I want us to build an enclosed microplate handling workcell for screening labs: a bench with a guarded six-axis arm and plate gripper, plate racks, and the lab's own fluorescence imager. Today a technician feeds that imager by hand all evening. I expect about 50 cells a year.

It should hold at least 35 ANSI/SLAS plates and feed the imager unattended. The imager is 625 x 860 x 430 mm, 85 kg and 600 W. It stands on four 64 mm feet at 370 x 700 mm centres, and its carrier comes out 150 mm at the narrow end, with the plate 289 mm above the soles of the feet. The arm has to carry 2 kg including the gripper, on an ISO 9409-1-31.5-4-M5 flange, because labs will want to fit their own tools. The whole cell has to fit a bay 1.0 x 1.75 m, stay under 1.7 m high, weigh less than 400 kg with the imager, and run from one 230 V, 10 A socket. Rooms are 15 to 30 °C, and floors can be out by 20 mm over the length of the bench. Nobody may be able to reach the arm while it runs by itself. When someone teaches it with the door open, it's held to 250 mm/s. A power cut mustn't drop a plate.

Without the imager, the cell should cost us no more than 30,000 euros to build. We're a small machine-building shop, so any tooling has to pay for itself on 50 cells a year. Our deburring tumbler takes nothing longer than 300 mm, and anything bigger gets brushed by hand, so keep that to a minimum.

**Design reasoning**

**Where everything stands**

The imager takes 860 mm of a 1,750 mm bay. Putting the arm beside it would need 625 + 530 = 1,155 mm of width, and I have 1,000. So they stand in line on one worktop, 820 x 1,550 mm: arm and racks at one end, imager at the other with its carrier facing the arm. I guard only the arm's end, 530 mm deep. Guarding the full length would triple the side panes and put the imager's lid behind an interlock.

A plate needs 35 mm of rack: a 6 mm shelf, 14.35 mm of plate and room to lift. One tower of 35 plates is 1,225 mm, which on a 770 mm worktop reaches 1,995 mm. Three racks of 13 hold 39 plates and are only 492 mm high. Each stands on an 8 mm and a 10 mm pin, 15 mm proud, in sockets with 0.1 mm of play, so it fits only one way round. The cell leaves assembly with the racks lying loose on the worktop, and the lab stands them up.

**How far the arm must reach**

The fingers reach sideways under the flange, so they can enter between shelves. For the top shelf of the farthest rack, the wrist centre lies 341 mm out from the waist and 227 mm above the shoulder: √(341² + 227²) = 410 mm. Links of 210 and 220 mm give 430. This works only because the arm stands on 75 mm risers. Without them the height is 302 mm and the distance 455 mm, out of reach. The lowest shelf needs 392 mm.

**What each axis must hold**

I estimate the upper arm at 3.9 kg, elbow 1.6, forearm 1.5 and wrist 0.8, with centres 0.105, 0.25, 0.36 and 0.45 m from the shoulder. The load is worst with the pads as far out as the wrist can put them: 0.9 kg of gripper at about 0.51 m and 1.1 kg in the pads at 0.63 m.

- Shoulder: 9.81 x 2.86 = 28 N m, right at its 28 rated, with 55 peak.
- Elbow: 9.81 x 1.21 = 12 N m, against 10 rated and 30 peak. That is over the rating. With only the gripper and a plate it is about 8.
- Forearm roll and wrist pitch: 2 kg at the pads is at most 204 mm off axis, so 4.0 N m, against 5.4 and 5.
- Flange roll: 2 kg at 168 mm is 3.3 N m, against 4.
- The waist lifts nothing. Arm and load come to about 1.2 kg m² at full stretch, and its rated 16 N m brings that to 250°/s in about 0.3 s, leaving out the motor's own rotor.

Every joint has a 100:1 strain wave reducer with a crossed roller output bearing, a spring-applied brake and an absolute encoder. High ratios keep the motors at 20 to 80 W, which suits the 10 A socket.

At the shoulder, a motor in line with the reducer would take 32.5 + 96 = 128.5 mm, more than the 112 mm across the upper arm, with no room left for the link. So the shoulder, elbow and wrist pitch motors lie across the arm beside their joints and drive by HTD 3M belts. The shoulder's 20:32 belt makes 160:1, and 187°/s is then 5,000 rpm at the motor. Each of these joints is a fork, with the reducer in the left cheek and a ball bearing on a hollow trunnion in the right one. The waist and both roll axes use frameless motors directly behind their reducers.

**Making the arm for 50 a year**

The cost aim settles the six links. Milled from solid, the upper arm alone needs a 106 x 112 x 305 mm block, 9.8 kg of aluminium, most of it cut away. Die casting needs steel dies that 50 sets won't repay. Sand casting in A356 needs only patterns and core boxes. I allow about 1.1° of draft and about 2 mm of stock on machined faces, and finish the bores of each fork in line. The arm's covers are PA12 printed from powder, because moulds wouldn't pay either. Shafts, trunnions, motor cans and bearing covers are turned.

Small sheet pieces that hands meet are kept within the tumbler: the mullion over the hatch is 284 mm long. Doors, back panels and floors can't be, so their edges are brushed.

**Bench and worktop**

A 20 mm steel worktop would weigh 200 kg and put the cell over 400. Compact phenolic laminate of the same size is 36 kg and wipes clean. It needn't carry the arm alone: M8 screws come up through a 12 mm steel plate welded into the frame, through the laminate and into the risers. The frame is 40 x 40 x 3 mm tube, with middle legs of 40 x 80 mm. Its M16 feet screw 21 mm in and 24 mm out.

The imager's feet stand in 5 mm seats. One round seat locates it, a slot aims it, and the other two leave their feet free.

**Keeping hands out**

The guard is 30 mm aluminium profile with 5 mm polycarbonate panes. A 774 mm pane grows 774 x 0.00007 x 15 = 0.8 mm over the room's range, so it gets 1 mm a side in its slots. Behind the hatch a collar runs to within 2 mm of the imager. The door's free edge carries a 30 x 25 mm bar that stiffens the leaf and laps the post by 10 mm.

A stop tells the controller to halt, then drops two contactors 0.5 s later. The safety relay draws the door bolt only at standstill with those contactors open. With the teaching key turned, an enabling switch stands in for the door, and the controller holds the arm to 250 mm/s.

**Holding the plate**

A small gear motor drives two opposed racks through one pinion, and a spring pulls the jaws shut. On a plate the spring gives about 7 N. With a friction of 0.3 at two pads that holds 4 N, against 1 N of plate at rest. Wide open it pulls 19 N, and I estimate 1,030 MPa in its hooks, which needs a life test.

**Cables**

The harness passes up through a fixed 16.6 mm sleeve in the waist. Six 3.6 mm leads, five of 3 mm and one of 2.2 mm fill 100 of its 216 mm², or 46%, so they can twist. Those that go on past the upper arm part at connectors under the right covers. The gripper's lead is a coil outside the forearm.

**Assembly and service**

The frame is welded and coated first, then come the cabinet's contents and the worktop. The waist and roll drives are built on the bench and go in whole. In the forks the reducer goes in first, then its input shaft with cover and bearings. The arm is bolted down before the guard goes up round its panes. Belts are tensioned by sliding the motor plates, under covers held by four screws each. A screwed window behind the arm gives access to its plugs and backup cells.

**Check against the brief**

- 35 plates: met, 39. Feeding them unattended is to be tested.
- 2 kg with gripper: missed as a continuous hold at full stretch, where the elbow is asked 12 N m for 10 rated and the shoulder has no margin. Both are within their peaks, and plate work is within the ratings. The shoulder's reducer is itself rated only 31 N m, so before release both joints must get larger ones, the shoulder a stronger motor too, and the elbow more width to clear the roll drive.
- Bay and height: met, about 855 x 1,555 x 1,530 mm over screw heads and door bar.
- 400 kg: met by estimate, 320 kg. To be weighed.
- One socket: met, 1,800 W, with rated currents that add up to about 9 A.
- Imager, plates and flange: met, by the seats, nests and bolt circle.
- Floor out by 20 mm: met, 24 mm of outward travel.
- 15 to 30 °C: met for the panes. The heat in the cabinet is to be tested.
- Guarding and teaching speed: provided for. The stop time and a pane's strength against a moving arm are to be tested.
- Power cut: met by calculation only for an arm at rest. Whether the spring also holds the plate while the brakes stop a moving arm isn't shown: that deceleration has to be worked out, then tested. If it's too much, the gripper needs a stronger spring.
- 30,000 euros: not costed. Before release it needs a priced parts list and our own hours.
- Tooling: not costed. It comes to patterns and core boxes for six castings and dies for the guard and rack shelf extrusions, whose prices must be set against what they save on 50 cells a year before we order them.
- Tumbler: met for the small pieces. Longer pieces still need hand brushing, and we have yet to list them to see whether that's the minimum.

Two more weak spots remain. Only the waist has a buffer at its end of travel; the other axes rely on the controller. Before release those five must get end stops or safety-rated position limits, and the model has neither yet. And the arm could strike the roof or a pane, or strain the coiled lead, so once the guard is up, and before the arm first runs by itself, we move it at teaching speed and set the controller's limits short of all three. A lab that fits its own tool must set them again in the same way. Acrylic can splinter under such a blow, so the guard's panes, roof, door and window are polycarbonate, which costs more and scratches sooner.

The model doesn't have the larger reducers, the stronger shoulder motor or the wider elbow yet. Their sizes, and what their weight adds to the shoulder's load, have still to be worked out.

design.py (build123d, millimetres) builds the pieces and their assembly, and ends with product, the parts list, where each made piece names the folder of its shop programs. Part 1 of 6:

FILE: design.py
"""Enclosed microplate handling workcell: bench, guard, six-axis arm with plate gripper, plate racks and imager."""

import contextlib
import functools
import math
from types import SimpleNamespace as Sizes

from build123d import *


# ---------------------------------------------------------------- sizes: bench
TOP, TOP_T, TOP_W, TOP_L = 770, 20, 820, 1550
TUBE, TUBE_WALL, TUBE_R = 40, 3, 4  # frame of square tube
FRAME_X, FRAME_Y, FRAME_Z = (-343, 380), (80, 1470), (128, TOP - TOP_T)
LEG_H = FRAME_Z[1] - FRAME_Z[0] - TUBE
MID_X, MID_Y, MID_Z = sum(FRAME_X) / 2, sum(FRAME_Y) / 2, FRAME_Z[0] + LEG_H / 2
RAIL_X = (FRAME_X[0] + TUBE / 2, FRAME_X[1] - TUBE / 2)
CROSS_L = FRAME_X[1] - FRAME_X[0] - 2 * TUBE
BAY_L = MID_Y - FRAME_Y[0] - 2 * TUBE
BAY_Y = (MID_Y - TUBE - BAY_L / 2, MID_Y + TUBE + BAY_L / 2)
SHELF_Z, FLOOR_SCREW, TOP_SCREWS = 440, 200, (-575, -175, 175, 575)
FOOT_X, FOOT_Y, FOOT_PLATE = (-305, 342), (135, 1415), (76, 110, 12)
FOOT_SLEEVE = Sizes(d=30, l=62, thread=40)  # a foot screws 21 in, and 24 out with a diameter of thread left
STEM_TOP = FRAME_Z[0] - FOOT_SLEEVE.l + FOOT_SLEEVE.thread
BACKING = Sizes(x=(110, FRAME_X[1] - TUBE), y=(FRAME_Y[0] + TUBE, 380), t=12, earth=(220, 160))  # steel plate under the arm
SKIN = 1.5
DOOR_H, DOOR_DEPTH, DOOR_OFF, DOOR_GAP = LEG_H, 18, 20, 2
END_DOOR_W, SIDE_DOOR_W, NOTCH = 723, 713, (349, 48)
HINGE_AT, HINGE_PIN, HINGE_SCREW, HINGE_CUT, LEAF_SCREW = 200, (4, -6), TUBE / 2 - DOOR_GAP, (27, 13), (16, 19.5)
END_LATCH, SIDE_LATCH, KEEPER = RAIL_X[1] - FRAME_X[0] - DOOR_GAP, MID_Y - DOOR_GAP - FRAME_Y[0] - TUBE / 2, 22
FAN_AT, FAN, FAN_SCREWS, FAN_CUT = (550, 104), 120, 105, 116
APRON_H, APRON_SCREWS, DUCT_X, DUCT, DUCT_SCREW = 110, (-250, -20), 211, (192, 66, 46), 50
VENT = Sizes(w=160, z=(690, 708), r=5)  # slot behind each hood, which opens downward
PANEL = Sizes(x=FRAME_X[1] - TUBE - 2, w=480, h=300, foot=40, t=2, rail=200, screws=215, first=224, earth=(185, 80))
SHROUD = Sizes(off=125, low=45, screws=[(u, v) for u in (-222, 222) for v in (70, 280)], knob=36)  # cover over the switchgear, against hands and drips
MAINS_AT, EARTH_AT, DOOR_EARTH = (290, 290), (250, 560), (70, -150)  # gland and earth stud in the floor sheet, earth stud in each door

# ---------------------------------------------------------------- sizes: guard
GUARD_D, GUARD_H, BAR, SLOT_W, SLOT_D, PANE = 530, 752, 30, 5.6, 8, 5
PANE_ROOM = 1
POST_X, POST_Y, ROOF = TOP_W / 2 - BAR / 2, (BAR / 2, GUARD_D - BAR / 2), TOP + GUARD_H
LONG_RAIL_Z, SIDE_RAIL_Z = (TOP + 29, ROOF - BAR / 2), (TOP + BAR / 2, ROOF - 23)
HOLD_DOWN = 180
HATCH = Sizes(x=(-47, 150), z=(1035, 1140), leg=1107, head=(1166, 1206), span=(-12, 197))
HATCH_SCREWS = [(18, 1186), (18, 1198), (179, 1186)]
HATCH_WALL, HATCH_EARS = 3, [(x, z) for x in (HATCH.x[0] - 10, HATCH.x[1] + 10) for z in (1048, 1094)]  # collar between the rear pane and the imager
ACCESS = Sizes(y=(220, 352), top=1015, rim=18)  # window in the side pane, behind the arm's connector plate
POST_SCREWS, BUMPER = (1143, 1457), Sizes(z=1171, l=32, w=12, t=3)  # on the front left post
MULLION_W, MULLION_SCREWS = 26, ((0, 1470), (0, 1221), (170, 1221))
GUSSET_Z, GUSSET_SCREWS = (TOP + 22, ROOF), (46, 100)
BRACKET_PIVOT, BRACKET_SCREWS = (-338, 1374), (1296, 1326)
GUARD_HINGES, BUTT_SCREW, SWITCH_Z, SWITCH_SCREW, KNOB_AT = (900, 1380), (16.5, 15), 1130, 16, (440, 1200)
DOOR_Y, DOOR_Z = (BAR + 3, GUARD_D - BAR - 3), (TOP + BAR + 3, SIDE_RAIL_Z[1] - BAR / 2 - 3)
DOOR_BAR = Sizes(w=25, deep=30, lap=10, short=4)  # along the door's free edge: it stiffens the leaf, and closes on the post
LOCK = Sizes(z=853, x=(-7, 14), l=90, deep=40, screws=(-35, 0), bolt=8, at=(5, 31), throw=10, gap=2, ears=(20, 36))  # guard lock on the rear left post; its bolt rises into a keeper on the door

# ---------------------------------------------------------------- sizes: arm
ARM_AT, RISER = (220, 272), Sizes(w=40, l=170, h=75, x=60)
SHOULDER_Z, UPPER, FORE, WRIST, SEAM = 280, 210, 220, 70, 78
LEAN, FOLD, PITCH_DOWN = 25, 128, 118
STOCK, DRAFT = 2, math.tan(math.radians(1.1))  # machining stock and draft of the castings
BASE = Sizes(r=80, h=148, wall=4.5, foot=160, foot_h=18, bolt=66, dowel=(52, 72), deck=112, under=102, tail=141, tail_w=55, tail_h=(146, 131), arch=(76, 24))
PLATE_Z, PLATE_SIZE, PLATE_SCREW = 62, (98, 116, 4), (43, 50)  # connector plate, reached through the window in the guard's side pane
SHELL_20 = dict(flange=36.5, screws=29.4, shell=32, nut=39)  # flange of MIL-DTL-26482, threaded coupling
POWER_PORT = Sizes(name="Power", at=(-23, -24), **SHELL_20)  # insert 20-39: the earth wire has a size 16 contact
SIGNAL_PORT = Sizes(name="Signal", at=(23, -24), **SHELL_20)  # insert 20-41, keyed otherwise
PORT = Sizes(flange=2.4, behind=10, thread=4.5, shell=13, axis=29, outlet=34, angle=-35)  # both sockets and their angled plugs
BACKUP_AT, BACKUP_BOARD, BACKUP_SCREW = 19.5, (68, 50), (30, 21.5)
CELLS_AT, CELL_PEGS = [(-26, 9), (-26, -9)], [(2.75, 6), (49.23, -6)]  # two AA holders, and their pegs
TABLE_SINK = 5.5  # the turntable's screw heads lie sunk, so that they pass over the buffer
SKIRT_Z, SKIRT_R, TABLE_D, TABLE_T, TABLE_PCD, TABLE_SPIGOT, STOP_R = 150, 85, 142, 12, 128, 110, 63
TABLE_DOWEL = (TABLE_PCD / 2, 0)  # clocks the shoulder on the turntable
FLARE = [(144, 85, 85, 2), (152, 85, 85, 2), (159, 85, 85, 2), (164, 82, 81, 2), (171, 74, 72, 2), (180, 64, 60, 2.05), (190, 56, 50, 2.2),
         (200, 50, 43.5, 2.5), (211, 45.5, 41, 2.9), (223, 43, 40.5, 3.3), (238, 42.5, 40.5, 3.6), (255, 42.5, 40.5, 3.6)]  # height, half length, half width, fullness
FLARE_ROOM = [(165, 74, 73, 2), (171, 67, 65, 2), (180, 57.5, 53, 2.05), (190, 50, 43.5, 2.2), (200, 44.5, 38, 2.5), (211, 40.5, 36, 2.9), (223, 38.5, 35.5, 3.3), (234, 38, 35, 3.5), (246, 36, 33.5, 3.5)]
BARREL_R, LOWER_R, UPPER_R, ELBOW_R, FORE_H, FORK_R = 51.5, 53, 42, 40.5, 41, 44
COVER_D, COVER_EDGE, COVER_WALL, COVER_SEAT = 25, 16, 2.5, 15
COVER_FIELD = Sizes(span=(20, 170), ramp=8, deep=1.2)  # sunk flat between the cover's two rounds
UPPER_SCREWS = [(s * x, z) for x, z in ((38, 38), (32, 178)) for s in (1, -1)]
FORE_SCREWS = [(x, s * z) for x, z in ((87, 31), (204, 34)) for s in (1, -1)]
CLIPS, CLIP_D, HARNESS_OFF = (47, 166), 15, 12.5  # harness clips under the right cover, and the height of their middle
UPPER_BREAK = Sizes(name="Harness connector", at=(0, 142), half=(18, 12), h=20, ears=[(-23, 0), (23, 0)])  # the harness parts under the right covers
WRIST_BREAK = Sizes(name="Wrist connector", at=(174, 12), half=(11, 7), h=12, ears=[(0, -11), (0, 11)])
BASE_EARTH, UPPER_EARTH, FORE_EARTH = (-48, 0), (30, 112), (176, -20)
BULGE = [(40, 80, 122, 0.5), (46, 88, 123, 1), (52, 98, 125, 3.5), (57, 108, 128, 8), (59.3, 114, 130, 13), (60, 119, 132, 18)]  # forearm cover: y, nose, shoulder, inset
FORE_ROOM, FORK_X, FORE_PLUG = (94.5, 154, 37), 159, 34
ELBOW_PORT, USER_X, AIR_TOP, FORE_TOP = (33, 31), 128, [(x, y) for x in (103, 114) for y in (-7, 7)], 40.5
WRIST_BACK, WRIST_R, NOSE_D, NOSE_X, LID_X, LID_T = -18, 40, 56, 56, -22, 3
LID_SCREWS = [(-45, 18), (-45, -18)]  # with the wrist bent, their heads pass the fork's round by 1 mm
FLANGE_D, FLANGE_PCD, FLANGE_RECESS = 40, 31.5, 20  # ISO 9409-1-31.5-4-M5
ADAPTER_SPIGOT = FLANGE_RECESS - 0.08  # its play lets the dowel find the flange's 5 H7 hole

BEARINGS = {684: (4, 9, 4), 688: (8, 16, 5), 6700: (10, 15, 4), 6704: (20, 27, 4), 6705: (25, 32, 4), 6800: (10, 19, 5)}  # bore, outside, width
# Strain wave units, 100:1, with crossed roller output bearing; depths run back from the output face; torque: rated and peak, in N m
SIZE_17 = Sizes(name="Size 17", kind="size 17 flat, hollow", torque=(16, 37), flange=79, pcd=71, n=6, start=90, m=4, pilot=63, spigot=57, out=46, out_pcd=34, out_m=4, tap=8, pin=(4, 10),
                nose=4, hub=9.5, seat=17, back=25, bore=22, way=18, tight=0.04, inboard=0, grams=(400, 120, 70))
SIZE_14 = Sizes(name="Size 14", kind="size 14 flat, hollow", torque=(5.4, 19), flange=68, pcd=61, n=6, start=90, m=3, pilot=54, spigot=44, out=36, out_pcd=26, out_m=3, tap=6, pin=(4, 10),
                nose=4, hub=7.5, seat=17, back=23, bore=18, way=14, tight=0.04, inboard=0, grams=(260, 60, 40))
SIZE_11 = Sizes(name="Size 11", kind="size 11", torque=(5, 11), flange=50, pcd=43, n=4, start=45, m=3, pilot=36, spigot=30, out=24, out_pcd=14, out_m=3, tap=5.5, pin=(3, 8),
                nose=3, hub=7, seat=12, back=17, bore=8, way=0, tight=0.03, inboard=0, grams=(95, 28, 12))
# The cup type of the belt-driven joints is open at the back for a cover, and its output has a seat for the input shaft's inboard bearing
CUP_17 = Sizes(**vars(SIZE_17) | dict(name="Size 17 cup", kind="size 17 cup, high torque", torque=(31, 70), spigot=50, nose=13.5, hub=19, seat=26.5, back=32.5, bore=9, way=0, inboard=688, grams=(370, 190, 60)))
CUP_14 = Sizes(**vars(SIZE_14) | dict(name="Size 14 cup", kind="size 14 cup, high torque", torque=(10, 36), spigot=40, nose=9.5, hub=15, seat=22.5, back=28.5, bore=9, way=0, inboard=688, grams=(260, 100, 35)))
CUP_11 = Sizes(**vars(SIZE_11) | dict(name="Size 11 cup", kind="size 11 cup", spigot=28, back=18, bore=5, inboard=684))
DOWEL_PLAY, DOWEL_POSITION = 0.05, 0.05  # a dowel is tight in one piece and slips into the other; the zone of its holes where a jig places them
SPIGOT_H = 2  # centres a reducer on its motor can, or an input cover on its reducer
# Coaxial drives: frameless motor in a can behind the reducer, then brake and encoder. The rear bearing locates the rotor, the front one floats in an end shield;
# clip: groove, thickness and lug of the DIN 471 circlip
CAN_FLANGE, SLEEVE_IN, BUSH_L, HOLDER_T, RETAINER_T, TAIL_FLAT, LEAD_WAY = 3, 3, 5, 2.5, 1, 0.8, 4
SHIELD_DEEP, SHIELD_HUB, STATOR_DEEP, SHAFT_NOSE = 4.5, 2.5, 7, 9  # from the reducer's back: end shield and stator; wall of the shield's hub; seat of the wave generator
BUFFER_SEAT = 17.5  # the waist stop's screw head stands at the height of the blow
J1 = Sizes(name="J1", gear=SIZE_17, watts=80, can=62, stator=55, stack=22, rotor=34, bearing=(25, 37, 7), code=6805, front=6705, hollow=18.8, sleeve=0.7, bush=23, pcd=47, brake=14, encoder=10,
           register=34, clip=(22.9, 1.2, 4.4), screw=35, grams=(210, 60, 150, 40))
J4 = Sizes(name="J4", gear=SIZE_14, watts=30, can=48, stator=42, stack=15, rotor=27, bearing=BEARINGS[6704], code=6704, front=6704, hollow=14.8, sleeve=0.5, bush=18, pcd=38, brake=9, encoder=6,
           register=29, clip=(18, 1.2, 3.9), screw=22, grams=(80, 22, 65, 14))
J6 = Sizes(name="J6", gear=SIZE_11, watts=20, can=34, stator=28, stack=24, rotor=15, bearing=BEARINGS[688], code=688, front=6700, hollow=0, pcd=22, brake=11, encoder=8,
           register=15, clip=(6.7, 0.8, 3.1), screw=25, grams=(60, 16, 45, 12))
# Fork joints: belt and reducer in the left cheek, ball bearing on a hollow trunnion in the right one; master: where a pin goes through the right cheek into the link;
# fork: the side from which its insides are milled, in degrees from z towards x, and the depth of that cut past the axis
FORK_STOCK, FORK_CORNER = STOCK + 0.5, 2  # cast on inside each cheek, at the parting; corner radius of the cutter
J2 = Sizes(name="J2", gear=CUP_17, watts=80, gap=43, face=56, barrel=42, room=32, wall=22.5, bearing=(40, 52, 7), code=6808, flange=72, pcd=63, m=4, hollow=30, master=-44, fork=(180, 54), outboard=6800, end=(4, 10),
           teeth=32, belt=237, motor=(0, 79.3), d=36, lengths=(62, 20, 14), slots=[(-26, 0), (26, 0)], plate=(64, 35), grams=(290, 60, 110, 30))
J3 = Sizes(name="J3", gear=CUP_14, watts=50, gap=43, face=56, barrel=42, room=32, wall=26.5, bearing=(30, 42, 7), code=6806, flange=60, pcd=52, m=3, hollow=24, master=35, fork=(51, 43), outboard=6800, end=(4, 10),
           teeth=24, belt=255, motor=(-11, -93.9), d=36, lengths=(48, 20, 14), slots=J2.slots, plate=J2.plate, grams=(220, 45, 110, 30))
J5 = Sizes(name="J5", gear=CUP_11, watts=30, gap=29.5, face=39, barrel=28.5, room=22, wall=22, bearing=(17, 26, 5), code=6803, flange=44, pcd=36, m=3, hollow=12, master=28, fork=(90, FORE - FORK_X), outboard=688, end=(2, 6),
           teeth=20, belt=228, motor=(-83.8, -6), d=28, lengths=(40, 14, 10), slots=[(0, -20), (0, 20)], plate=(28, 52), grams=(115, 25, 50, 15))
INPUT = Sizes(cover=8, race=(2, 7), flat=0.4)  # from the cheek's face: top of the input cover, and its bearing; depth of the shaft's flat
WASHERS = {2: (2.2, 5, 0.3), 4: (4.3, 9, 0.8), 6: (6.4, 12, 1.6)}  # ISO 7089
MASTER_PIN, INDEX_SPOT = (3, 5), (2, 0.8)  # hole for the mastering pin of J2, J3 and J5; spots that face each other at zero on J1, J4 and J6
POWER_LEAD, SIGNAL_LEAD, EARTH_LEAD = 3.6, 3, 2.2  # 5 x AWG 24 in 600 V ETFE; three screened pairs AWG 30; 1.5 mm2
BELT_PITCH, BELT_W, MOTOR_TEETH, MOTOR_SHAFT, MOTOR_PCD, MOTOR_PILOT, MOTOR_PLATE_T = 3, 6, 20, 6, 22, 16, 3  # HTD 3M
GROOVE = Sizes(deep=1.28, root=0.91, flank=7, tip=0.3)  # HTD 3M pulley groove: depth, root radius, degrees of flare a side, tip radius
TEETH_Z, SET_SCREW_Z = (9.5, 16.5), 5.5  # from the motor's face

# ---------------------------------------------------------------- sizes: gripper, racks, imager
GRIP = Sizes(x=(-26, 73), bed=72, w=35, z=(4, 46), floor=8, ledge=30, front=64, wall=4, axis=26, rail=15, stroke=30, shut=40.5, socket=(54, -20))
GRIP_BOARD, GRIP_BOARD_X, GRIP_BOARD_SCREW = (29, 58), -1.5, (9, 25.5)
GRIP_LID_SCREWS = [(x, y) for x in (-20.5, 62.5) for y in (-29.5, 29.5)]
GRIP_SIDE_SCREW = (7.5, 24)  # takes a user's cable clip
SLIDE_SCREWS, CARRIAGE_Y, CARRIAGE_SCREW, SLIDE_STOP = (-21, -6, 9), -15, (4, 6), (28.5, 9)  # MGN7 guide
MODULE, PINION_TEETH, PINION_SHIFT, JAW_X, JAW_BACK = 0.8, 12, 0.3, (80, 86), 25.5
SLIDE_W, CARRIAGE_W, JAW_LIP, FINGER_DOWELS = 7, 17, 1.5, (7, 23)  # a lip aligns each rack on its carriage, two dowels the finger
RAIL_GROOVE = SLIDE_W + 0.2
RAIL_GROOVE_AT = GRIP.rail - (RAIL_GROOVE - SLIDE_W) / 2  # each rail is screwed down against the outer flank, which takes the pinion's thrust
JAW_LINE, JAW_GAPS = MODULE * (PINION_TEETH / 2 + PINION_SHIFT), range(-14, 3)
FINGER_T, FINGER_SCREWS, PAD_X, PAD_Z, PAD_T, SPRING_AT = 5, (11, 19), (156, 180), (13, 27), 1.5, (95.6, 37, 15)
GRIP_SPRING = Sizes(wire=1.1, outer=14, coils=30, free=60, post=3)  # 7.4 N on a plate; at the stops 19 N, with 1030 MPa in the hooks and 520 in the coils
GRIP_SHORT = 5  # the pads take a plate this far before its middle, so that the spring stays off the shelf above
PLATE = (127.76, 85.48, 14.35)  # ANSI/SLAS microplate
RACK = Sizes(l=492, depth=146, inner=88.4, rail_w=48, rail_t=5, groove=1.5, first=36, pitch=35, shelves=13, shelf_t=6, lip=13, end=12, screws=(9, 38), pins=((25, 8), (105, 10)), pin_l=26, proud=15)
RAIL_LEAD, RAIL_HALF = (2.5, 30), RACK.l / 2 - 1  # width and angle of the lead-in for a plate; the rails end short, so that a rack stands on its base alone
RACK_STANDS = [(-345, y) for y in (140, 265, 390)]  # where the racks stand in use: the arm draws a plate straight out of every shelf
IMAGER = Sizes(x=(-230, 323), y=(572, 1405), z=(813, 1091), r=22, wall=4, top=(1191, 1157), band=(-300, 548, 181, 1245), band_z=(1008, 1080, 1094), panel=(-10, 111, 828, 1011))
IMAGER_SEAMS, FRONT_SEAM = ((288, 7), (-172, 2.5)), 46  # place and width of the end panel's seams; seam toward the arm
IMAGER_VENTS = ((220, IMAGER.y[1], 17), (139, IMAGER.y[0], 9))  # place and slots of each bank
CARRIER = Sizes(x=52, w=70, y=(552, 900), z=(1046, 1054), travel=150, nest=560, bed=1040, screws=(54, 1041.5), lift=30, guide=3.5, play=0.4, lead=(1.5, 2.5))
CLAMPS, CLAMP_SCREWS, CLAMP_BUFFER = [(272, 1434, 0), (-257, 1000, 90)], [(-14, 30), (14, 30), (0, 16)], (0, -28)
IMAGER_FEET = Sizes(half=(185, 350), middle=(42, 1008.5), d=64)
FOOT_SEAT = Sizes(deep=5, play=0.2, free=2)  # the imager's feet stand in the worktop
STOP_AT, STOP_EARS, READER_AT, READER_EARS = (-325, 1085), [(0, -38), (0, 38)], (100, 366), [(-26, 0), (26, 0)]
MODE_AT = (-360, 610)  # second stop button, with the key for teaching, beside the guard door
ENTRY_WAYS, ENTRY_EARS = [(-8, 0), (8, 0)], [(-34, 0), (34, 0)]  # sealed entry of the two robot cables
SIDE_ENTRY = Sizes(at=(-48, 1350), half=30, mouth=42, h=14, wall=2, lead=7, ways=((-12, 7), (0, 4), (12, 5)), ears=[(-38, 0), (38, 0)])  # sealed entry of the imager's leads, under its rear edge
GROMMETS = [(160, 445), (-262, STOP_AT[1]), (-285, MODE_AT[1]), (-285, 545)]  # for the reader, both stop stations and the guard lock
CABLE_HOLES = [(300, 452, 50), (*SIDE_ENTRY.at, 50)] + [(x, y, 12) for x, y in GROMMETS]
SPARE_SOCKET = Sizes(at=(-280, 1345), d=14, deep=10)  # in the worktop beside the imager; blind, so that nothing drains through it

# ---------------------------------------------------------------- tools of the trade
X, Y, Z, CUT = Vector(1, 0, 0), Vector(0, 1, 0), Vector(0, 0, 1), Mode.SUBTRACT
PITCH = {2: 0.4, 2.5: 0.45, 3: 0.5, 4: 0.7, 5: 0.8, 6: 1, 8: 1.25, 10: 1.5, 12: 1.75, 16: 2}
CLEAR = {2: 2.4, 2.5: 2.9, 3: 3.4, 4: 4.5, 5: 5.5, 6: 6.6, 8: 9}
CAP_HEAD = {2: 3.8, 2.5: 4.5, 3: 5.5, 4: 7, 5: 8.5, 6: 10, 8: 13}
HEX_KEY = {2: 1.5, 2.5: 2, 3: 2.5, 4: 3, 5: 4, 6: 5, 8: 6}
POINT, REAM_ROOM = math.tan(math.radians(20)), 0.8  # 140 degree drill point, and the drilled depth under a reamer


def ring(pcd, n, start=0, at=(0, 0)):
    return [(at[0] + pcd / 2 * math.cos(a), at[1] + pcd / 2 * math.sin(a)) for a in (math.radians(start + 360 * k / n) for k in range(n))]


def four(u, v, at=(0, 0)):
    return [(at[0] + a * u, at[1] + b * v) for a, b in ((-1, -1), (1, -1), (1, 1), (-1, 1))]


def tidy(path):
    return [p for p, q in zip(path, path[1:] + path[:1]) if math.dist(p[:2], q[:2]) > 1e-5]


def rounded(corners):
    """A closed path through corners (u, v) or (u, v, radius). A path lists (u, v, r): r is the arc to the next point, + anticlockwise, 0 a line."""
    path = []
    for before, (u, v, *r), after in zip(corners[-1:] + corners[:-1], corners, corners[1:] + corners[:1]):
        if not r or not r[0]:
            path.append((u, v, 0))
            continue
        a, b = ((Vector(*p[:2]) - Vector(u, v)).normalized() for p in (before, after))
        reach = r[0] / math.tan(math.acos(a.dot(b)) / 2)
        path += [(u + a.X * reach, v + a.Y * reach, math.copysign(r[0], b.cross(a).Z)), (u + b.X * reach, v + b.Y * reach, 0)]
    return tidy(path)


def oblong(u0, u1, v0, v1, r=0):
    return rounded([(u0, v0, r), (u1, v0, r), (u1, v1, r), (u0, v1, r)])


def circle(d, at=(0, 0)):
    return [(at[0] + d / 2, at[1], d / 2), (at[0] - d / 2, at[1], d / 2)]


def wrapped(circles, inset=0):
    """The path of a belt laid anticlockwise round circles (u, v, r)."""
    circles = [(u, v, r - inset) for u, v, r in circles]
    leaves = [math.atan2(b[1] - a[1], b[0] - a[0]) - math.acos((a[2] - b[2]) / math.dist(a[:2], b[:2])) for a, b in zip(circles, circles[1:] + circles[:1])]
    path = []
    for (u, v, r), on, off in zip(circles, leaves[-1:] + leaves[:-1], leaves):
        turn = (off - on) % math.tau
        angles = [on, on + turn / 2] if turn > 3 else [on]
        path += [(u + r * math.cos(a), v + r * math.sin(a), r) for a in angles] + [(u + r * math.cos(off), v + r * math.sin(off), 0)]
    return tidy(path)


def face(path):
    if len(path) == 2:
        return Face(Wire.make_circle(path[0][2], Plane(((path[0][0] + path[1][0]) / 2, path[0][1], 0))))
    edges = []
    for (u, v, r), after in zip(path, path[1:] + path[:1]):
        a, b = Vector(u, v), Vector(*after[:2])
        sag = math.copysign(abs(r) - math.sqrt(max(r * r - (b - a).length ** 2 / 4, 0)), r)
        edges.append(Edge.make_three_point_arc(a, (a + b) / 2 + (b - a).normalized().cross(Z) * sag, b) if r else Edge.make_line(a, b))
    return Face(Wire(edges))


def level(axis, h):
    """The sketch plane square to an axis: (y, z) on X, (x, z) on Y, (x, y) on Z."""
    return {"X": Plane.YZ.offset(h), "Y": Plane.XZ.offset(-h), "Z": Plane.XY.offset(h)}[axis]


def spot(axis, h, point):
    return level(axis, h).from_local_coords(tuple(point[:2]))


def prism(path, a, b, axis="Z", mode=Mode.ADD):
    extrude(level(axis, min(a, b)) * face(path), amount=abs(b - a), dir={"X": X, "Y": Y, "Z": Z}[axis], mode=mode)


def rod(d, a, b, axis="Z", at=(0, 0), mode=Mode.ADD):
    prism(circle(d, at), a, b, axis, mode)


def block(x0, x1, y0, y1, z0, z1, mode=Mode.ADD):
    prism(oblong(x0, x1, y0, y1), z0, z1, "Z", mode)


def skin(levels, axis="Z", mode=Mode.ADD, ruled=True):
    loft([level(axis, h) * face(path) for h, path in levels], ruled=ruled, mode=mode)


def broken(corners):
    """A turned section (r, z); a third number is a chamfer."""
    out = []
    for before, (r, z, *c), after in zip(corners[-1:] + corners[:-1], corners, corners[1:] + corners[:1]):
        ways = [(Vector(*p[:2]) - Vector(r, z)).normalized() * c[0] for p in (before, after)] if c else [Vector()]
        out += [(r + w.X, z + w.Y) for w in ways]
    return out


def turned(section, axis="Z", at=(0, 0), mode=Mode.ADD):
    origin, way = spot(axis, 0, at), {"X": X, "Y": Y, "Z": Z}[axis]
    across = level(axis, 0).x_dir
    revolve(Face(Wire.make_polygon([origin + across * r + way * h for r, h in broken(section)])), Axis(origin, way), mode=mode)


def hole(at, way, d, depth, through=True, tap=0, thread=0, sink=0, flat=False, ream=False, pitch=0):
    """A hole from the point at, along way."""
    return Sizes(at=Vector(at), way=Vector(way), d=d, depth=depth, through=through, tap=tap, thread=thread, sink=sink, flat=flat, ream=ream, pitch=pitch or PITCH.get(tap))


def plain(axis, h, points, sign, d, depth, **more):
    return [hole(spot(axis, h, p), {"X": X, "Y": Y, "Z": Z}[axis] * sign, d, depth, **more) for p in points]


def tapped(axis, h, points, sign, m, thread, through=False, pitch=0):
    pitch = pitch or PITCH[m]
    return plain(axis, h, points, sign, round(m - pitch, 2), thread + (0 if through else 3 * pitch), through=through, tap=m, thread=thread, pitch=pitch)


def seat(axis, h, points, sign, d, depth):
    """A counterbore or spot face with its floor at h."""
    return plain(axis, h - sign * depth, points, sign, d, depth, through=False, flat=True)


def pilot_drill(d):
    return math.floor(d * 10 - 2) / 10


def drill(holes):
    tools = []
    for h in holes:
        r, wide, over = h.d / 2, (h.tap or h.d) / 2, 0.3 if h.through else 0
        section = [(0, -0.3), (h.sink / 2, -0.3), (h.sink / 2, 0), (wide, h.sink / 2 - wide)] if h.sink else [(0, -0.3), (wide, -0.3)]
        if h.ream and not h.through:
            r = pilot_drill(h.d) / 2
            section += [(wide, h.depth), (r, h.depth), (r, h.depth + REAM_ROOM)]
        else:
            section += [(wide, h.depth + over)] if h.through or not h.tap else [(wide, h.thread), (r, h.thread), (r, h.depth)]
        section += [(0, section[-1][1] + (0 if h.through or h.flat else r * POINT))]
        tools.append(Plane(h.at, z_dir=h.way).location * Solid.revolve(Face(Wire.make_polygon([(u, 0, w) for u, w in section])), 360, Axis.Z))
    add(tools, mode=CUT)


def threads(holes):
    return [{"male": False, "d": h.tap, "pitch": h.pitch, "from": h.at, "to": h.at + h.way * h.thread} for h in holes if h.tap]


def male(d, pitch, a, b):
    return [{"male": True, "d": d, "pitch": pitch, "from": [0, 0, a], "to": [0, 0, b]}]


def sheet(t, outline, holes=(), windows=(), flanges=None, side_holes=(), drilled=()):
    """A sheet piece on z = 0. flanges: {edge: height}, folded up at a radius of t. side_holes: (edge, along, height, d)."""
    return Sizes(t=t, outline=list(outline), holes=list(holes), windows=list(windows), flanges=flanges or {}, side_holes=list(side_holes), drilled=list(drilled))


def web(s):
    """The corners of the part that stays flat, and each flange as (edge, start, end, outward)."""
    points = [Vector(*p[:2]) for p in s.outline]
    ways = [(q - p).normalized() for p, q in zip(points, points[1:] + points[:1])]
    back = [w.cross(Z) * (-2 * s.t * (k in s.flanges)) for k, w in enumerate(ways)]
    moved = [p + back[k] + back[k - 1] for k, p in enumerate(points)]
    relief = [0.5 if ways[k - 1].cross(ways[k]).Z > 0 else 3 for k in range(len(points))]
    after = [(k + 1) % len(points) for k in range(len(points))]
    flanges = [(k, moved[k] + ways[k] * relief[k], moved[after[k]] - ways[k] * relief[after[k]], ways[k].cross(Z)) for k in s.flanges]
    return [(p.X, p.Y, *q[2:]) for p, q in zip(moved, s.outline)], flanges


def fold(s):
    corners, flanges = web(s)
    prism(rounded(corners), 0, s.t)
    for k, a, b, out in flanges:
        section = [(0, 0, 2 * s.t), (2 * s.t, 2 * s.t, 0), (2 * s.t, s.flanges[k], 0), (s.t, s.flanges[k], 0), (s.t, 2 * s.t, -s.t), (0, s.t, 0)]
        extrude(Plane(a, x_dir=out, z_dir=out.cross(Z)) * face(section), amount=(b - a).length, dir=(b - a).normalized())
    for path in s.windows:
        prism(path, 0, s.t, mode=CUT)
    sides = [hole(Vector(*s.outline[k][:2]) + (b - a).normalized() * along + Z * h, -out, d, s.t) for k, a, b, out in flanges for edge, along, h, d in s.side_holes if edge == k]
    if holes := [hole((x, y, 0), Z, d, s.t) for x, y, d in s.holes] + sides + s.drilled:
        drill(holes)


def sized(points, d):
    return [(*p, d) for p in points]


# ---------------------------------------------------------------- standard parts
def make_cap_screw(m, length):
    with BuildPart() as p:
        turned([(0, -length), (m / 2, -length, 0.12 * m), (m / 2, 0), (CAP_HEAD[m] / 2, 0), (CAP_HEAD[m] / 2, m, 0.1 * m), (0, m)])
        prism(rounded(ring(HEX_KEY[m] * 1.155, 6)), 0.45 * m, m, mode=CUT)
    return p.part


def make_button_screw(m, length):
    with BuildPart() as p:
        revolve(Plane.XZ * face([(0, -length, 0), (0.38 * m, -length, 0), (m / 2, 0.12 * m - length, 0), (m / 2, 0, 0), (0.95 * m, 0, 0), (0.95 * m, 0.08 * m, m), (0.39 * m, 0.55 * m, 0), (0, 0.55 * m, 0)]), Axis.Z)
        prism(rounded(ring(0.72 * m, 6)), 0.15 * m, m, mode=CUT)
    return p.part


def make_countersunk_screw(m, length):
    with BuildPart() as p:
        turned([(0, -length), (m / 2, -length, 0.1 * m), (m / 2, -0.62 * m), (1.12 * m, 0), (0, 0)])
        prism(rounded(ring(0.72 * m, 6)), -0.44 * m, 0, mode=CUT)
    return p.part


def make_set_screw(m, length):
    with BuildPart() as p:
        turned([(0, -length), (m / 2, -length, 0.12 * m), (m / 2, 0), (0, 0)])
        prism(rounded(ring(0.57 * m, 6)), -0.39 * length, 0, mode=CUT)
    return p.part


def make_washer(bore, d, t):
    with BuildPart() as p:
        rod(d, 0, t)
        rod(bore, 0, t, mode=CUT)
    return p.part


LUG = Sizes(name="Earth lug", washer="Lock washer", m=4, t=0.8, under=0.5, reach=16, d=4.4, h=2.2)  # ring terminals, DIN 46234
SMALL_LUG = Sizes(name="Earth lug M3", washer="Lock washer M3", m=3, t=0.8, under=0.4, reach=10, d=3.4, h=2.3)  # in the arm's links


def make_earth_lug(lug):
    with BuildPart() as p:
        prism(wrapped([(0, 0, lug.m), (2 * lug.m, 0, lug.m / 2)]), 0, lug.t)
        rod(lug.d, 2 * lug.m - 1, lug.reach, "X", (0, lug.h))
        rod(lug.m + 0.3, 0, lug.t, mode=CUT)
    return p.part


def make_circlip(groove, t, lug):
    r = groove / 2
    with BuildPart() as p:
        rod(groove + lug, -t, 0, at=(0, -lug / 6))
        prism(oblong(-0.9 * lug, 0.9 * lug, r - 1, r + 0.9 * lug, lug / 3), -t, 0)
        rod(groove, -t, 0, mode=CUT)
        block(-0.4, 0.4, 0, r + lug, -t, 0, CUT)
        drill(plain("Z", 0, [(s * lug / 2, r + 0.4 * lug) for s in (1, -1)], -1, 0.4 * lug, t))
    return p.part


def make_nut(m, flats, h):
    with BuildPart() as p:
        prism(rounded(ring(flats * 1.155, 6)), 0, h)
        turned([(m / 2, 0), (flats * 0.58, 0, flats * 0.06), (flats * 0.58, h, flats * 0.06), (m / 2, h)], mode=Mode.INTERSECT)
    return p.part


def make_pin(d, length):
    with BuildPart() as p:
        turned([(0, 0), (d / 2, 0, d / 10), (d / 2, length, d / 10), (0, length)])
    return p.part


def make_stud(length):
    with BuildPart() as p:
        turned([(0, 0), (2, 0), (2, length, 0.45), (0, length)])
    return p.part


RIVET_NUT = Sizes(d=7, head=8, thread=(4, 10))  # M5, small countersunk head


def make_rivet_nut():  # as set, without the bulge behind the wall
    n, (start, end) = RIVET_NUT, RIVET_NUT.thread
    with BuildPart() as p:
        turned([(2.5, -end), (n.d / 2, -end, 0.4), (n.d / 2, (n.d - n.head) / 2), (n.head / 2, 0), (2.8, 0), (2.8, -start), (2.5, -start)])
    return p.part


CLINCH_HOLE = 5.4  # for a self-clinching nut M4


def make_clinch_nut():
    with BuildPart() as p:
        turned([(2, -0.9), (CLINCH_HOLE / 2, -0.9), (CLINCH_HOLE / 2, 0), (3.95, 0), (3.95, 2), (2, 2)])
    return p.part


def make_standoff():
    with BuildPart() as p:
        turned([(1.5, 0), (2.1, 0), (2.1, 8), (1.5, 8)])
    return p.part


def make_inner_ring(bore, outside, width):
    r = bore / 2 + 0.16 * (outside - bore)
    with BuildPart() as p:
        turned([(bore / 2, 0), (r, 0), (r, width), (bore / 2, width)])
    return p.part


def make_outer_ring(bore, outside, width):  # with its balls and shields
    r = bore / 2 + 0.16 * (outside - bore) + 0.04
    race = r + 0.15 * (outside - bore)
    with BuildPart() as p:
        turned([(r, 0.3), (race, 0.3), (race, 0), (outside / 2, 0, 0.3), (outside / 2, width, 0.3), (race, width), (race, width - 0.3), (r, width - 0.3)])
    return p.part


def make_gland():
    with BuildPart() as p:
        turned([(4.5, -8), (8, -8), (8, 0), (7.6, 0), (7.6, 5.5), (10.6, 5.5), (10.6, 19), (7.6, 25), (4.5, 25)])
        prism(rounded(ring(21.9, 6)), 0, 3.5)
        rod(9, -8, 25, mode=CUT)
    return p.part


# ---------------------------------------------------------------- arm: castings
# Link frames: x forward, y to the left, z up. A casting is its skin less its cores, then machined.
def oval(z, rx, ry, n):
    """A level section, rx by ry; n is 2 for an ellipse, more for a fuller one. Both sides lean in from the parting y = 0 by the draft."""
    edges = []
    for side in (1, -1):
        points = []
        for k in range(13):
            c, s = math.cos(k * math.pi / 12), math.sin(k * math.pi / 12)
            r = (abs(c) ** n + abs(s) ** n) ** (-1 / n)
            points.append(Vector(side * c * r * (rx - DRAFT * ry * s * r), side * s * r * ry, z))
        lean = math.pi * ry / 12
        edges.append(Edge.make_spline(points, [Vector(-side * DRAFT, side, 0) * lean, Vector(-side * DRAFT, -side, 0) * lean], parameters=list(range(13)), scale=False))
    return Face(Wire(edges))


def roofed(u, v):
    """A plan, u by v to each side, whose sides lean in from u = 0 by the draft."""
    return rounded([(-u, DRAFT * u - v), (0, -v), (u, DRAFT * u - v), (u, v - DRAFT * u), (0, v), (-u, v - DRAFT * u)])


def swapped(path):
    return rounded([(v, u) for u, v, _ in path])


def slab(circles, half, edge):
    """A drafted body about y = 0 with rounded edges."""
    with BuildPart() as p:
        extrude(Plane.XZ * face(wrapped(circles)), amount=half, taper=math.degrees(math.atan(DRAFT)))
        fillet(p.faces().sort_by(Axis.Y)[0].edges(), edge)
        mirror(about=Plane.XZ)
    return p.part


# Only one ring of a bearing is tight, so that it keeps its clearance: the outer one on a trunnion, the inner one on a fast shaft
BEARING_GRIP, SHAFT_GRIP, BEARING_PLAY = 0.012, 0.004, 0.01  # interference of a seat N7 and of a shaft k5; play of a seat H7


def barrel_seats(j, at=(0, 0)):
    bore, outside, width = j.bearing
    out = j.face - j.gear.seat
    turned([(0, out), (j.gear.out / 2 + 0.02, out), (j.gear.out / 2 + 0.02, j.barrel - 0.5), (j.gear.out / 2 + 0.52, j.barrel), (0, j.barrel)], "Y", at, CUT)
    tight = (outside - BEARING_GRIP) / 2
    turned([(0, -j.barrel), (tight + 0.5, -j.barrel), (tight, 0.5 - j.barrel), (tight, width - j.barrel), (outside / 2 - 2, width - j.barrel), (outside / 2 - 2, 3 - j.room), (0, 3 - j.room)], "Y", at, CUT)


def output_holes(g, axis, h, sign, depth, at=(0, 0), pins=0):
    """A link's holes for a reducer's output: the screws clamp it, the two dowels clock it and take a crash."""
    return (plain(axis, h, ring(g.out_pcd, g.n, g.start, at), sign, CLEAR[g.out_m], depth)
            + plain(axis, h, ring(g.out_pcd, 2, pins, at), sign, g.pin[0] + DOWEL_PLAY, depth, ream=True))


def index_spot(axis, h, at):
    return plain(axis, h, [at], -1, *INDEX_SPOT, through=False)


def output_boss(j, at=(0, 0)):
    """Takes out of a core the boss that the reducer's output is screwed to."""
    r = j.gear.out / 2 + 4.5
    turned([(0, j.wall - 1.5), (r, j.wall - 1.5), (r + 1, j.room), (0, j.room)], "Y", at, CUT)


def barrel_holes(j, at=(0, 0)):
    g = j.gear
    out = j.face - g.seat
    return (output_holes(g, "Y", out, -1, out - j.wall, at) + tapped("Y", out, [at], -1, SMALL_LUG.m, out - j.wall, True)
            + seat("Y", j.wall, [at], 1, math.ceil(g.out_pcd + CAP_HEAD[g.out_m] + 1), 3)
            + plain("Y", -j.barrel, [(at[0] + j.master, at[1])], 1, *MASTER_PIN, through=False, ream=True))


def cheek_bores(j, at):
    for side, d in ((1, j.gear.pilot), (-1, j.bearing[1] + 2)):
        turned([(0, side * (j.gap - 1)), (d / 2 + 0.02, side * (j.gap - 1)), (d / 2 + 0.02, side * (j.face - 0.8)), (d / 2 + 0.82, side * j.face), (0, side * j.face)], "Y", at, CUT)


def fork_insides(j, at):
    angle, depth = j.fork
    slot = Plane.YZ * face(oblong(-j.gap, j.gap, -depth, 2 * depth, FORK_CORNER))
    extrude(Pos(at[0], 0, at[1]) * Rot(0, angle, 0) * slot, amount=UPPER, both=True, mode=CUT)


def motor_at(j, at):
    return (at[0] + j.motor[0], at[1] + j.motor[1])


def cheek_holes(j, at):
    g, deep = j.gear, j.face - j.gap - 4.5
    slots = [(motor_at(j, at)[0] + u, motor_at(j, at)[1] + v) for u, v in j.slots]
    case = (j.face - j.gap, True) if j is J5 else (deep + 1, False)
    return (tapped("Y", j.face, ring(g.pcd, g.n, g.start, at), -1, g.m, *case) + tapped("Y", j.face, slots, -1, j.m if j is J5 else 4, deep + 1)
            + tapped("Y", -j.face, ring(j.pcd, 4, 45, at), 1, j.m, deep + 1) + plain("Y", -j.face, [(at[0] + j.master, at[1])], 1, MASTER_PIN[0], j.face - j.gap, ream=True))


def harness_holes(j, connector, earth):
    """In a right cheek, for a connector's ears and the link's earth screw."""
    return tapped("Y", -j.face, [(connector.at[0] + u, connector.at[1] + v) for u, v in connector.ears] + [earth], 1, 3, 6)


def tail_plan(inset, rear):
    return oblong(-rear, -40, inset - BASE.tail_w, BASE.tail_w - inset, 7 - inset / 2)


def tail_slope(drop):
    high, low = BASE.tail_h
    return rounded([(-BASE.tail - 20, -20), (0, -20), (0, high - drop), (-BASE.r, high - drop), (-BASE.tail - 20, low - drop - 20 * (high - low) / (BASE.tail - BASE.r))])


@functools.cache
def base_skin():
    b, top = BASE, BASE.h + STOCK
    with BuildPart() as p:
        skin([(-STOCK, tail_plan(0, b.tail + 4.5)), (top, tail_plan(DRAFT * top, b.tail + 4.5 - DRAFT * top))])
        prism(tail_slope(0), -b.r, b.r, "Y", Mode.INTERSECT)
        turned([(0, -STOCK), (b.r, -STOCK), (b.r - DRAFT * top, top), (0, top)])
        skin([(-STOCK, oblong(-b.foot / 2 - 0.5, b.foot / 2 + 0.5, -b.foot / 2 - 0.5, b.foot / 2 + 0.5, 10)), (b.foot_h + 1.6, oblong(-b.foot / 2, b.foot / 2, -b.foot / 2, b.foot / 2, 10))])
        cup = b.r - DRAFT * top - 3.6
        turned([(0, b.deck + 1.5), (cup - 0.9, b.deck + 1.5, 2), (cup, top), (0, top)], mode=CUT)
    return p.part


@functools.cache
def base_cores():
    b = BASE
    with BuildPart() as p:
        skin([(-STOCK, tail_plan(b.wall, b.tail - 8)), (b.h, tail_plan(b.wall + DRAFT * b.h, b.tail - 8 - DRAFT * b.h))])
        prism(tail_slope(b.wall + 0.5), -b.r, b.r, "Y", Mode.INTERSECT)
        rod(2 * b.r - 4, b.under, b.h, mode=CUT)
        skin([(-25, tail_plan(b.wall + 1, b.tail - 9)), (-STOCK, tail_plan(b.wall, b.tail - 8))])
        r = b.r - b.wall
        turned([(0, -25), (r - 1, -25), (r, -STOCK), (r - DRAFT * b.under, b.under, 4), (J1.can / 2 - 2.5, b.under), (J1.can / 2 - 3.5, b.deck + 20), (0, b.deck + 20)])
    return [p.part]


WINDOW = (40, 46, 9)  # half width, half height, corner radius
BASE_DOWELS = [BASE.dowel, (-BASE.dowel[0], -BASE.dowel[1])]


KEY_HOLES = plain("Z", BASE.deck + 1.5, ring(TABLE_PCD, 4, 45), -1, 9, BASE.deck + 1.5 - BASE.under)  # the turntable's screws and their key pass here
BASE_INDEX = index_spot("Y", BASE.r - DRAFT * (BASE.h - 4), (0, BASE.h - 4))


def base_holes():
    b, g = BASE, J1.gear
    return (plain("Z", 0, four(b.bolt, b.bolt), 1, CLEAR[8], b.foot_h + 1.6) + seat("Z", b.foot_h, four(b.bolt, b.bolt), -1, 15, 1.6)
            + plain("Z", 0, BASE_DOWELS, 1, 6, 10, through=False, ream=True)
            + tapped("Z", b.deck, ring(g.pcd, g.n, g.start), -1, g.m, b.deck - b.under, True) + tapped("Z", b.deck + 1.5, [BASE_EARTH], -1, LUG.m, b.deck + 1.5 - b.under, True)
            + seat("Z", b.deck, [(0, -STOP_R)], -1, 17, 4) + tapped("Z", b.deck, [(0, -STOP_R)], -1, 6, b.deck - b.under, True)
            + tapped("X", -b.tail, four(*PLATE_SCREW, (0, PLATE_Z)), 1, 4, 6.5))


def make_base():
    b = BASE
    with BuildPart() as p:
        add(base_skin())
        add(base_cores(), mode=CUT)
        block(-b.tail, 100, -100, 100, 0, b.h, Mode.INTERSECT)
        for side in (1, -1):
            block(-b.arch[0] / 2, b.arch[0] / 2, side * 50, side * 90, 0, b.arch[1], CUT)
        rod(J1.gear.flange + 3, b.deck, b.h, mode=CUT)
        turned([(0, b.under - 1), (J1.can / 2 + 0.02, b.under - 1), (J1.can / 2 + 0.02, b.deck - 0.5), (J1.can / 2 + 0.52, b.deck), (0, b.deck)], mode=CUT)
        prism(oblong(-WINDOW[0], WINDOW[0], PLATE_Z - WINDOW[1], PLATE_Z + WINDOW[1], WINDOW[2]), -b.tail, 12 - b.tail, "X", CUT)
        drill(KEY_HOLES + BASE_INDEX + base_holes())
    return p.part


@functools.cache
def shoulder_skin():
    half, at = J2.barrel + STOCK, (0, SHOULDER_Z)
    with BuildPart() as boss:
        skin([(y, rounded([(-w, SKIRT_Z - 6), (w, SKIRT_Z - 6), (w, SKIRT_Z + 7), (0, top, 18), (-w, SKIRT_Z + 7)])) for y, w, top in ((40, 40, 202), (90, 34, 191))], "Y")
        turned([(0, 140), (SKIRT_R + 0.8, 140), (SKIRT_R + 0.8, 176), (SKIRT_R - 8, 200), (0, 200)], mode=Mode.INTERSECT)
    with BuildPart() as p:
        loft([oval(*row) for row in FLARE])
        add(boss.part)
        turned([(0, -half), (BARREL_R - DRAFT * half, -half), (BARREL_R, 0), (BARREL_R - DRAFT * half, half), (0, half)], "Y", at)
        low = SKIRT_Z - STOCK - 2
        prism(rounded([(-100, low + DRAFT * 100), (0, low), (100, low + DRAFT * 100), (100, 100), (-100, 100)]), -100, 100, "X", CUT)
    return p.part


@functools.cache
def shoulder_cores():
    j, r, at = J2, BARREL_R - 5, (0, SHOULDER_Z)
    with BuildPart() as p:
        loft([oval(*row) for row in FLARE_ROOM])
        turned([(0, -70), (j.bearing[1] / 2 - 5, -70), (j.bearing[1] / 2 - 4, -j.room - 0.5), (r - 0.7, -j.room - 0.5, 3), (r, 0), (r - 0.7, j.room - 1.5, 3), (0, j.room - 1.5)], "Y", at)
        output_boss(j, at)
        turned([(0, SKIRT_Z - 32), (TABLE_SPIGOT / 2 - 2.5, SKIRT_Z - 29), (TABLE_SPIGOT / 2 - 2.5, SKIRT_Z + 18), (0, SKIRT_Z + 18)])
    return [p.part]


MARK_Y, SIGHT = SKIRT_R - 1.5, (-11, 11, 167.5, 176.5, 4.4)


def shoulder_holes():
    return (barrel_holes(J2, (0, SHOULDER_Z)) + tapped("Z", SKIRT_Z, ring(TABLE_PCD, 4, 45), 1, 5, 9.5) + plain("Z", SKIRT_Z, [TABLE_DOWEL], 1, 5 + DOWEL_PLAY, 7, through=False, ream=True)
            + seat("Y", MARK_Y, [(-4.5, 157), (4.5, 157)], -1, 6, 3))  # zero marks

def make_shoulder():
    with BuildPart() as p:
        add(shoulder_skin())
        add(shoulder_cores(), mode=CUT)
        block(-100, 100, -100, 100, 100, SKIRT_Z, CUT)
        turned([(0, SKIRT_Z), (TABLE_SPIGOT / 2 + 0.52, SKIRT_Z), (TABLE_SPIGOT / 2 + 0.02, SKIRT_Z + 0.5), (TABLE_SPIGOT / 2 + 0.02, SKIRT_Z + 4), (0, SKIRT_Z + 4)], mode=CUT)
        for side in (1, -1):
            rod(2 * BARREL_R + 2, side * J2.barrel, side * 50, "Y", (0, SHOULDER_Z), CUT)
        barrel_seats(J2, (0, SHOULDER_Z))
        prism(oblong(*SIGHT), MARK_Y - 1, 90, "Y", CUT)
        drill(shoulder_holes())
    return p.part


UPPER_OUTLINE = [(0, 0, LOWER_R), (0, UPPER, UPPER_R)]
LOW_BAY, HIGH_BAY, BAY_RIDGE = (*motor_at(J2, (0, 0)), 23.5), (*motor_at(J3, (0, UPPER)), 23.5), (0, 135.2, 5)  # the ridge lies on the parting
MOTOR_BAYS = [LOW_BAY, HIGH_BAY, BAY_RIDGE, HIGH_BAY]
UPPER_BODY = [LOW_BAY, (22, 92, 12), BAY_RIDGE, HIGH_BAY, (-30, 122, 14), (-30, 98, 14)]  # clears the shoulder and the folded forearm


@functools.cache
def upper_arm_skin():
    gap = J2.gap - FORK_STOCK
    with BuildPart() as p:
        prism(wrapped(UPPER_OUTLINE), -70, 70, "Y")
        prism(roofed(60, J2.face + STOCK + 1), -60, UPPER + 60, "Z", Mode.INTERSECT)
        prism(rounded([(-60, -gap - DRAFT * 60), (0, -gap), (60, -gap - DRAFT * 60), (60, gap + DRAFT * 60), (0, gap), (-60, gap + DRAFT * 60)]), -60, UPPER + 60, "Z", CUT)
        prism(wrapped(UPPER_BODY), -J2.gap - 5, J2.gap + 5, "Y")
    return p.part


@functools.cache
def upper_arm_cores():
    with BuildPart() as p:
        prism(wrapped(MOTOR_BAYS, 4), -90, 90, "Y")
        prism(wrapped(UPPER_BODY, 4), -J2.gap - 3, J2.gap + 3, "Y")
        prism(roofed(60, 82), 0, UPPER, "Z", Mode.INTERSECT)
    cores = [p.part]
    for j, z in ((J2, 0), (J3, UPPER)):
        with BuildPart() as p:
            r = j.bearing[1] / 2 - 1.5
            turned([(0, -82), (r, -80), (r, 0), (j.gear.pilot / 2 - 2.5, 20), (j.gear.pilot / 2 - 2.5, 80), (0, 82)], "Y", (0, z))
        cores.append(p.part)
    return cores


def upper_arm_holes():
    return (cheek_holes(J2, (0, 0)) + cheek_holes(J3, (0, UPPER)) + tapped("Y", J2.face, UPPER_SCREWS, -1, 4, 7) + tapped("Y", -J2.face, UPPER_SCREWS, 1, 4, 7)
            + tapped("Y", -J2.face, [(16, z) for z in CLIPS], 1, 4, 7) + harness_holes(J2, UPPER_BREAK, UPPER_EARTH))


def make_upper_arm():
    with BuildPart() as p:
        add(upper_arm_skin())
        add(upper_arm_cores(), mode=CUT)
        block(-70, 70, -J2.face, J2.face, -70, UPPER + 70, Mode.INTERSECT)
        for j, at in ((J2, (0, 0)), (J3, (0, UPPER))):
            fork_insides(j, at)
            cheek_bores(j, at)
        drill(upper_arm_holes())
    return p.part


ROLL_OUT = SEAM + 8  # output face of the J4 reducer
ROLL_SEAT = ROLL_OUT - J4.gear.back - CAN_FLANGE
ELBOW_INDEX, FOREARM_INDEX = index_spot("Z", ELBOW_R, (SEAM - 4, 0)), index_spot("Z", FORE_H, (SEAM + 4, 0))


@functools.cache
def elbow_skin():
    with BuildPart() as p:
        add(slab([(0, 0, ELBOW_R), (SEAM + 30, 0, ELBOW_R)], J3.barrel + STOCK, 9))
        far = SEAM + STOCK + 1
        prism(rounded([(far - DRAFT * 60, -60), (200, -60), (200, 60), (far - DRAFT * 60, 60), (far, 0)]), -60, 60, "Z", CUT)
    return p.part


@functools.cache
def elbow_cores():
    j, r, wide = J3, ELBOW_R - 5, J4.gear.flange / 2 - 2
    room = [(0, 0, r), (ROLL_SEAT - 16, 6 - r, 6), (ROLL_SEAT - 16, r - 6, 6)]
    with BuildPart() as p:
        skin([(-j.room - 0.5, wrapped(room, 0.7)), (0, wrapped(room)), (j.room - 1.5, wrapped(room, 0.7))], "Y")
        output_boss(j)
        turned([(0, -68), (j.bearing[1] / 2 - 5, -68), (j.bearing[1] / 2 - 4, -20), (0, -20)], "Y")
        turned([(0, 30), (J4.can / 2 - 2.5, 30), (J4.can / 2 - 2.5, ROLL_SEAT + 1.5), (wide, ROLL_SEAT + 2), (wide, SEAM + 26), (0, SEAM + 28)], "X")
    return [p.part]


def drive_seat(j, at, mouth):
    """The counterbore and pilot that take a coaxial drive, along x."""
    r = j.gear.flange / 2 + 0.5
    turned([(0, at - 12), (j.can / 2 + 0.02, at - 12), (j.can / 2 + 0.02, at - 0.5), (j.can / 2 + 0.52, at), (r, at), (r, mouth), (0, mouth)], "X", mode=CUT)


def elbow_holes():
    g = J4.gear
    return barrel_holes(J3) + tapped("X", ROLL_SEAT, ring(g.pcd, g.n, g.start), -1, g.m, 8) + tapped("Y", -J3.barrel, [ELBOW_PORT], 1, 5, 5)  # takes a user's cable clip


def make_elbow():
    with BuildPart() as p:
        add(elbow_skin())
        add(elbow_cores(), mode=CUT)
        block(-60, SEAM, -J3.barrel, J3.barrel, -60, 60, Mode.INTERSECT)
        barrel_seats(J3)
        drive_seat(J4, ROLL_SEAT, SEAM)
        drill(elbow_holes() + ELBOW_INDEX)
    return p.part


FORE_REAR, FORE_STEP, FORE_SEAT = SEAM + 0.5, ROLL_OUT - J4.gear.nose + 0.5, ROLL_OUT + 7


def forearm_outline(rear):
    slope = (FORK_R - FORE_H) / (FORE - SEAM)
    low = FORE_H - slope * (SEAM - rear)
    return [(rear, low, 0), (rear, -low, 0), (FORE, -FORK_R, FORK_R), (FORE + FORK_R, 0, FORK_R), (FORE, FORK_R, 0)]


@functools.cache
def forearm_skin():
    gap = lambda z: oblong(FORK_X + FORK_STOCK - DRAFT * z, 300, FORK_STOCK - J5.gap - DRAFT * z, J5.gap - FORK_STOCK + DRAFT * z, 4)
    rear = FORE_REAR - STOCK - 1
    with BuildPart() as p:
        prism(forearm_outline(SEAM - 10), -50, 50, "Y")
        prism(swapped(roofed(60, J5.face + STOCK + 1)), 0, 300, "X", Mode.INTERSECT)
        prism(rounded([(0, -60), (rear + DRAFT * 60, -60), (rear, 0), (rear + DRAFT * 60, 60), (0, 60)]), -60, 60, "Y", CUT)
        skin([(-50, gap(50)), (0, gap(0)), (50, gap(50))], mode=CUT)
    return p.part


@functools.cache
def forearm_cores():
    x0, x1, h = FORE_ROOM
    with BuildPart() as p:
        prism(rounded([(x0, 0), (x0 + 0.8, -h, 6), (x1 - 0.8, -h, 5), (x1, 0), (x1 - 0.8, h, 5), (x0 + 0.8, h, 6)]), -80, 40, "Y")
        prism(rounded([(-75, 0), (-74, -50), (J5.gap - 1, -50), (J5.gap, 0), (J5.gap - 1, 50), (-74, 50)]), 0, 200, "X", Mode.INTERSECT)
    return [p.part]


def forearm_holes():
    g = J4.gear
    return (cheek_holes(J5, (FORE, 0)) + tapped("Y", J5.face, FORE_SCREWS, -1, 3, 6) + tapped("Y", -J5.face, FORE_SCREWS, 1, 3, 6)
            + output_holes(g, "X", ROLL_OUT, 1, FORE_SEAT - ROLL_OUT + 2) + plain("X", ROLL_OUT, [(0, 0)], 1, g.way + 2, FORE_SEAT - ROLL_OUT + 2) + harness_holes(J5, WRIST_BREAK, FORE_EARTH)
            + seat("X", FORE_SEAT, [(0, 0)], -1, FORE_PLUG, FORK_X + 1 - FORE_SEAT)
            + seat("Z", FORE_TOP, [(USER_X, 0)], -1, 17, 2) + tapped("Z", FORE_TOP, [(USER_X, 0)], -1, 12, 4.5, True, 1)
            + seat("Z", FORE_TOP, AIR_TOP, -1, 10, 2) + tapped("Z", FORE_TOP, AIR_TOP, -1, 5, 6, True))


def make_forearm():
    g = J4.gear
    with BuildPart() as p:
        add(forearm_skin())
        add(forearm_cores(), mode=CUT)
        block(FORE_REAR, 300, -J5.face, J5.face, -60, 60, Mode.INTERSECT)
        rod(g.pilot + 2, FORE_REAR, FORE_STEP, "X", mode=CUT)
        turned([(0, FORE_STEP), (g.out / 2 + 0.52, FORE_STEP), (g.out / 2 + 0.02, FORE_STEP + 0.5), (g.out / 2 + 0.02, ROLL_OUT), (0, ROLL_OUT)], "X", mode=CUT)
        rod(J4.bush, ROLL_OUT, ROLL_OUT + BUSH_L, "X", mode=CUT)
        fork_insides(J5, (FORE, 0))
        cheek_bores(J5, (FORE, 0))
        rod(J5.d + 3, J5.gap - 2, J5.face, "Y", motor_at(J5, (FORE, 0)), CUT)
        drill(forearm_holes() + FOREARM_INDEX)
    return p.part


TOOL_OUT = WRIST - 12  # output face of the J6 reducer
TOOL_SEAT = TOOL_OUT - J6.gear.back - CAN_FLANGE
WRIST_INDEX, FLANGE_INDEX = index_spot("Z", NOSE_D / 2, (NOSE_X - 3, 0)), index_spot("X", FLANGE_D / 2, (0, -7))


@functools.cache
def wrist_skin():
    with BuildPart() as p:
        add(slab([(WRIST_BACK, 0, WRIST_R), (20, 0, 33)], J5.barrel + STOCK, 9))
        turned([(0, 15), (NOSE_D / 2, 15), (NOSE_D / 2, NOSE_X + STOCK), (0, NOSE_X + STOCK + 0.7)], "X")
    return p.part
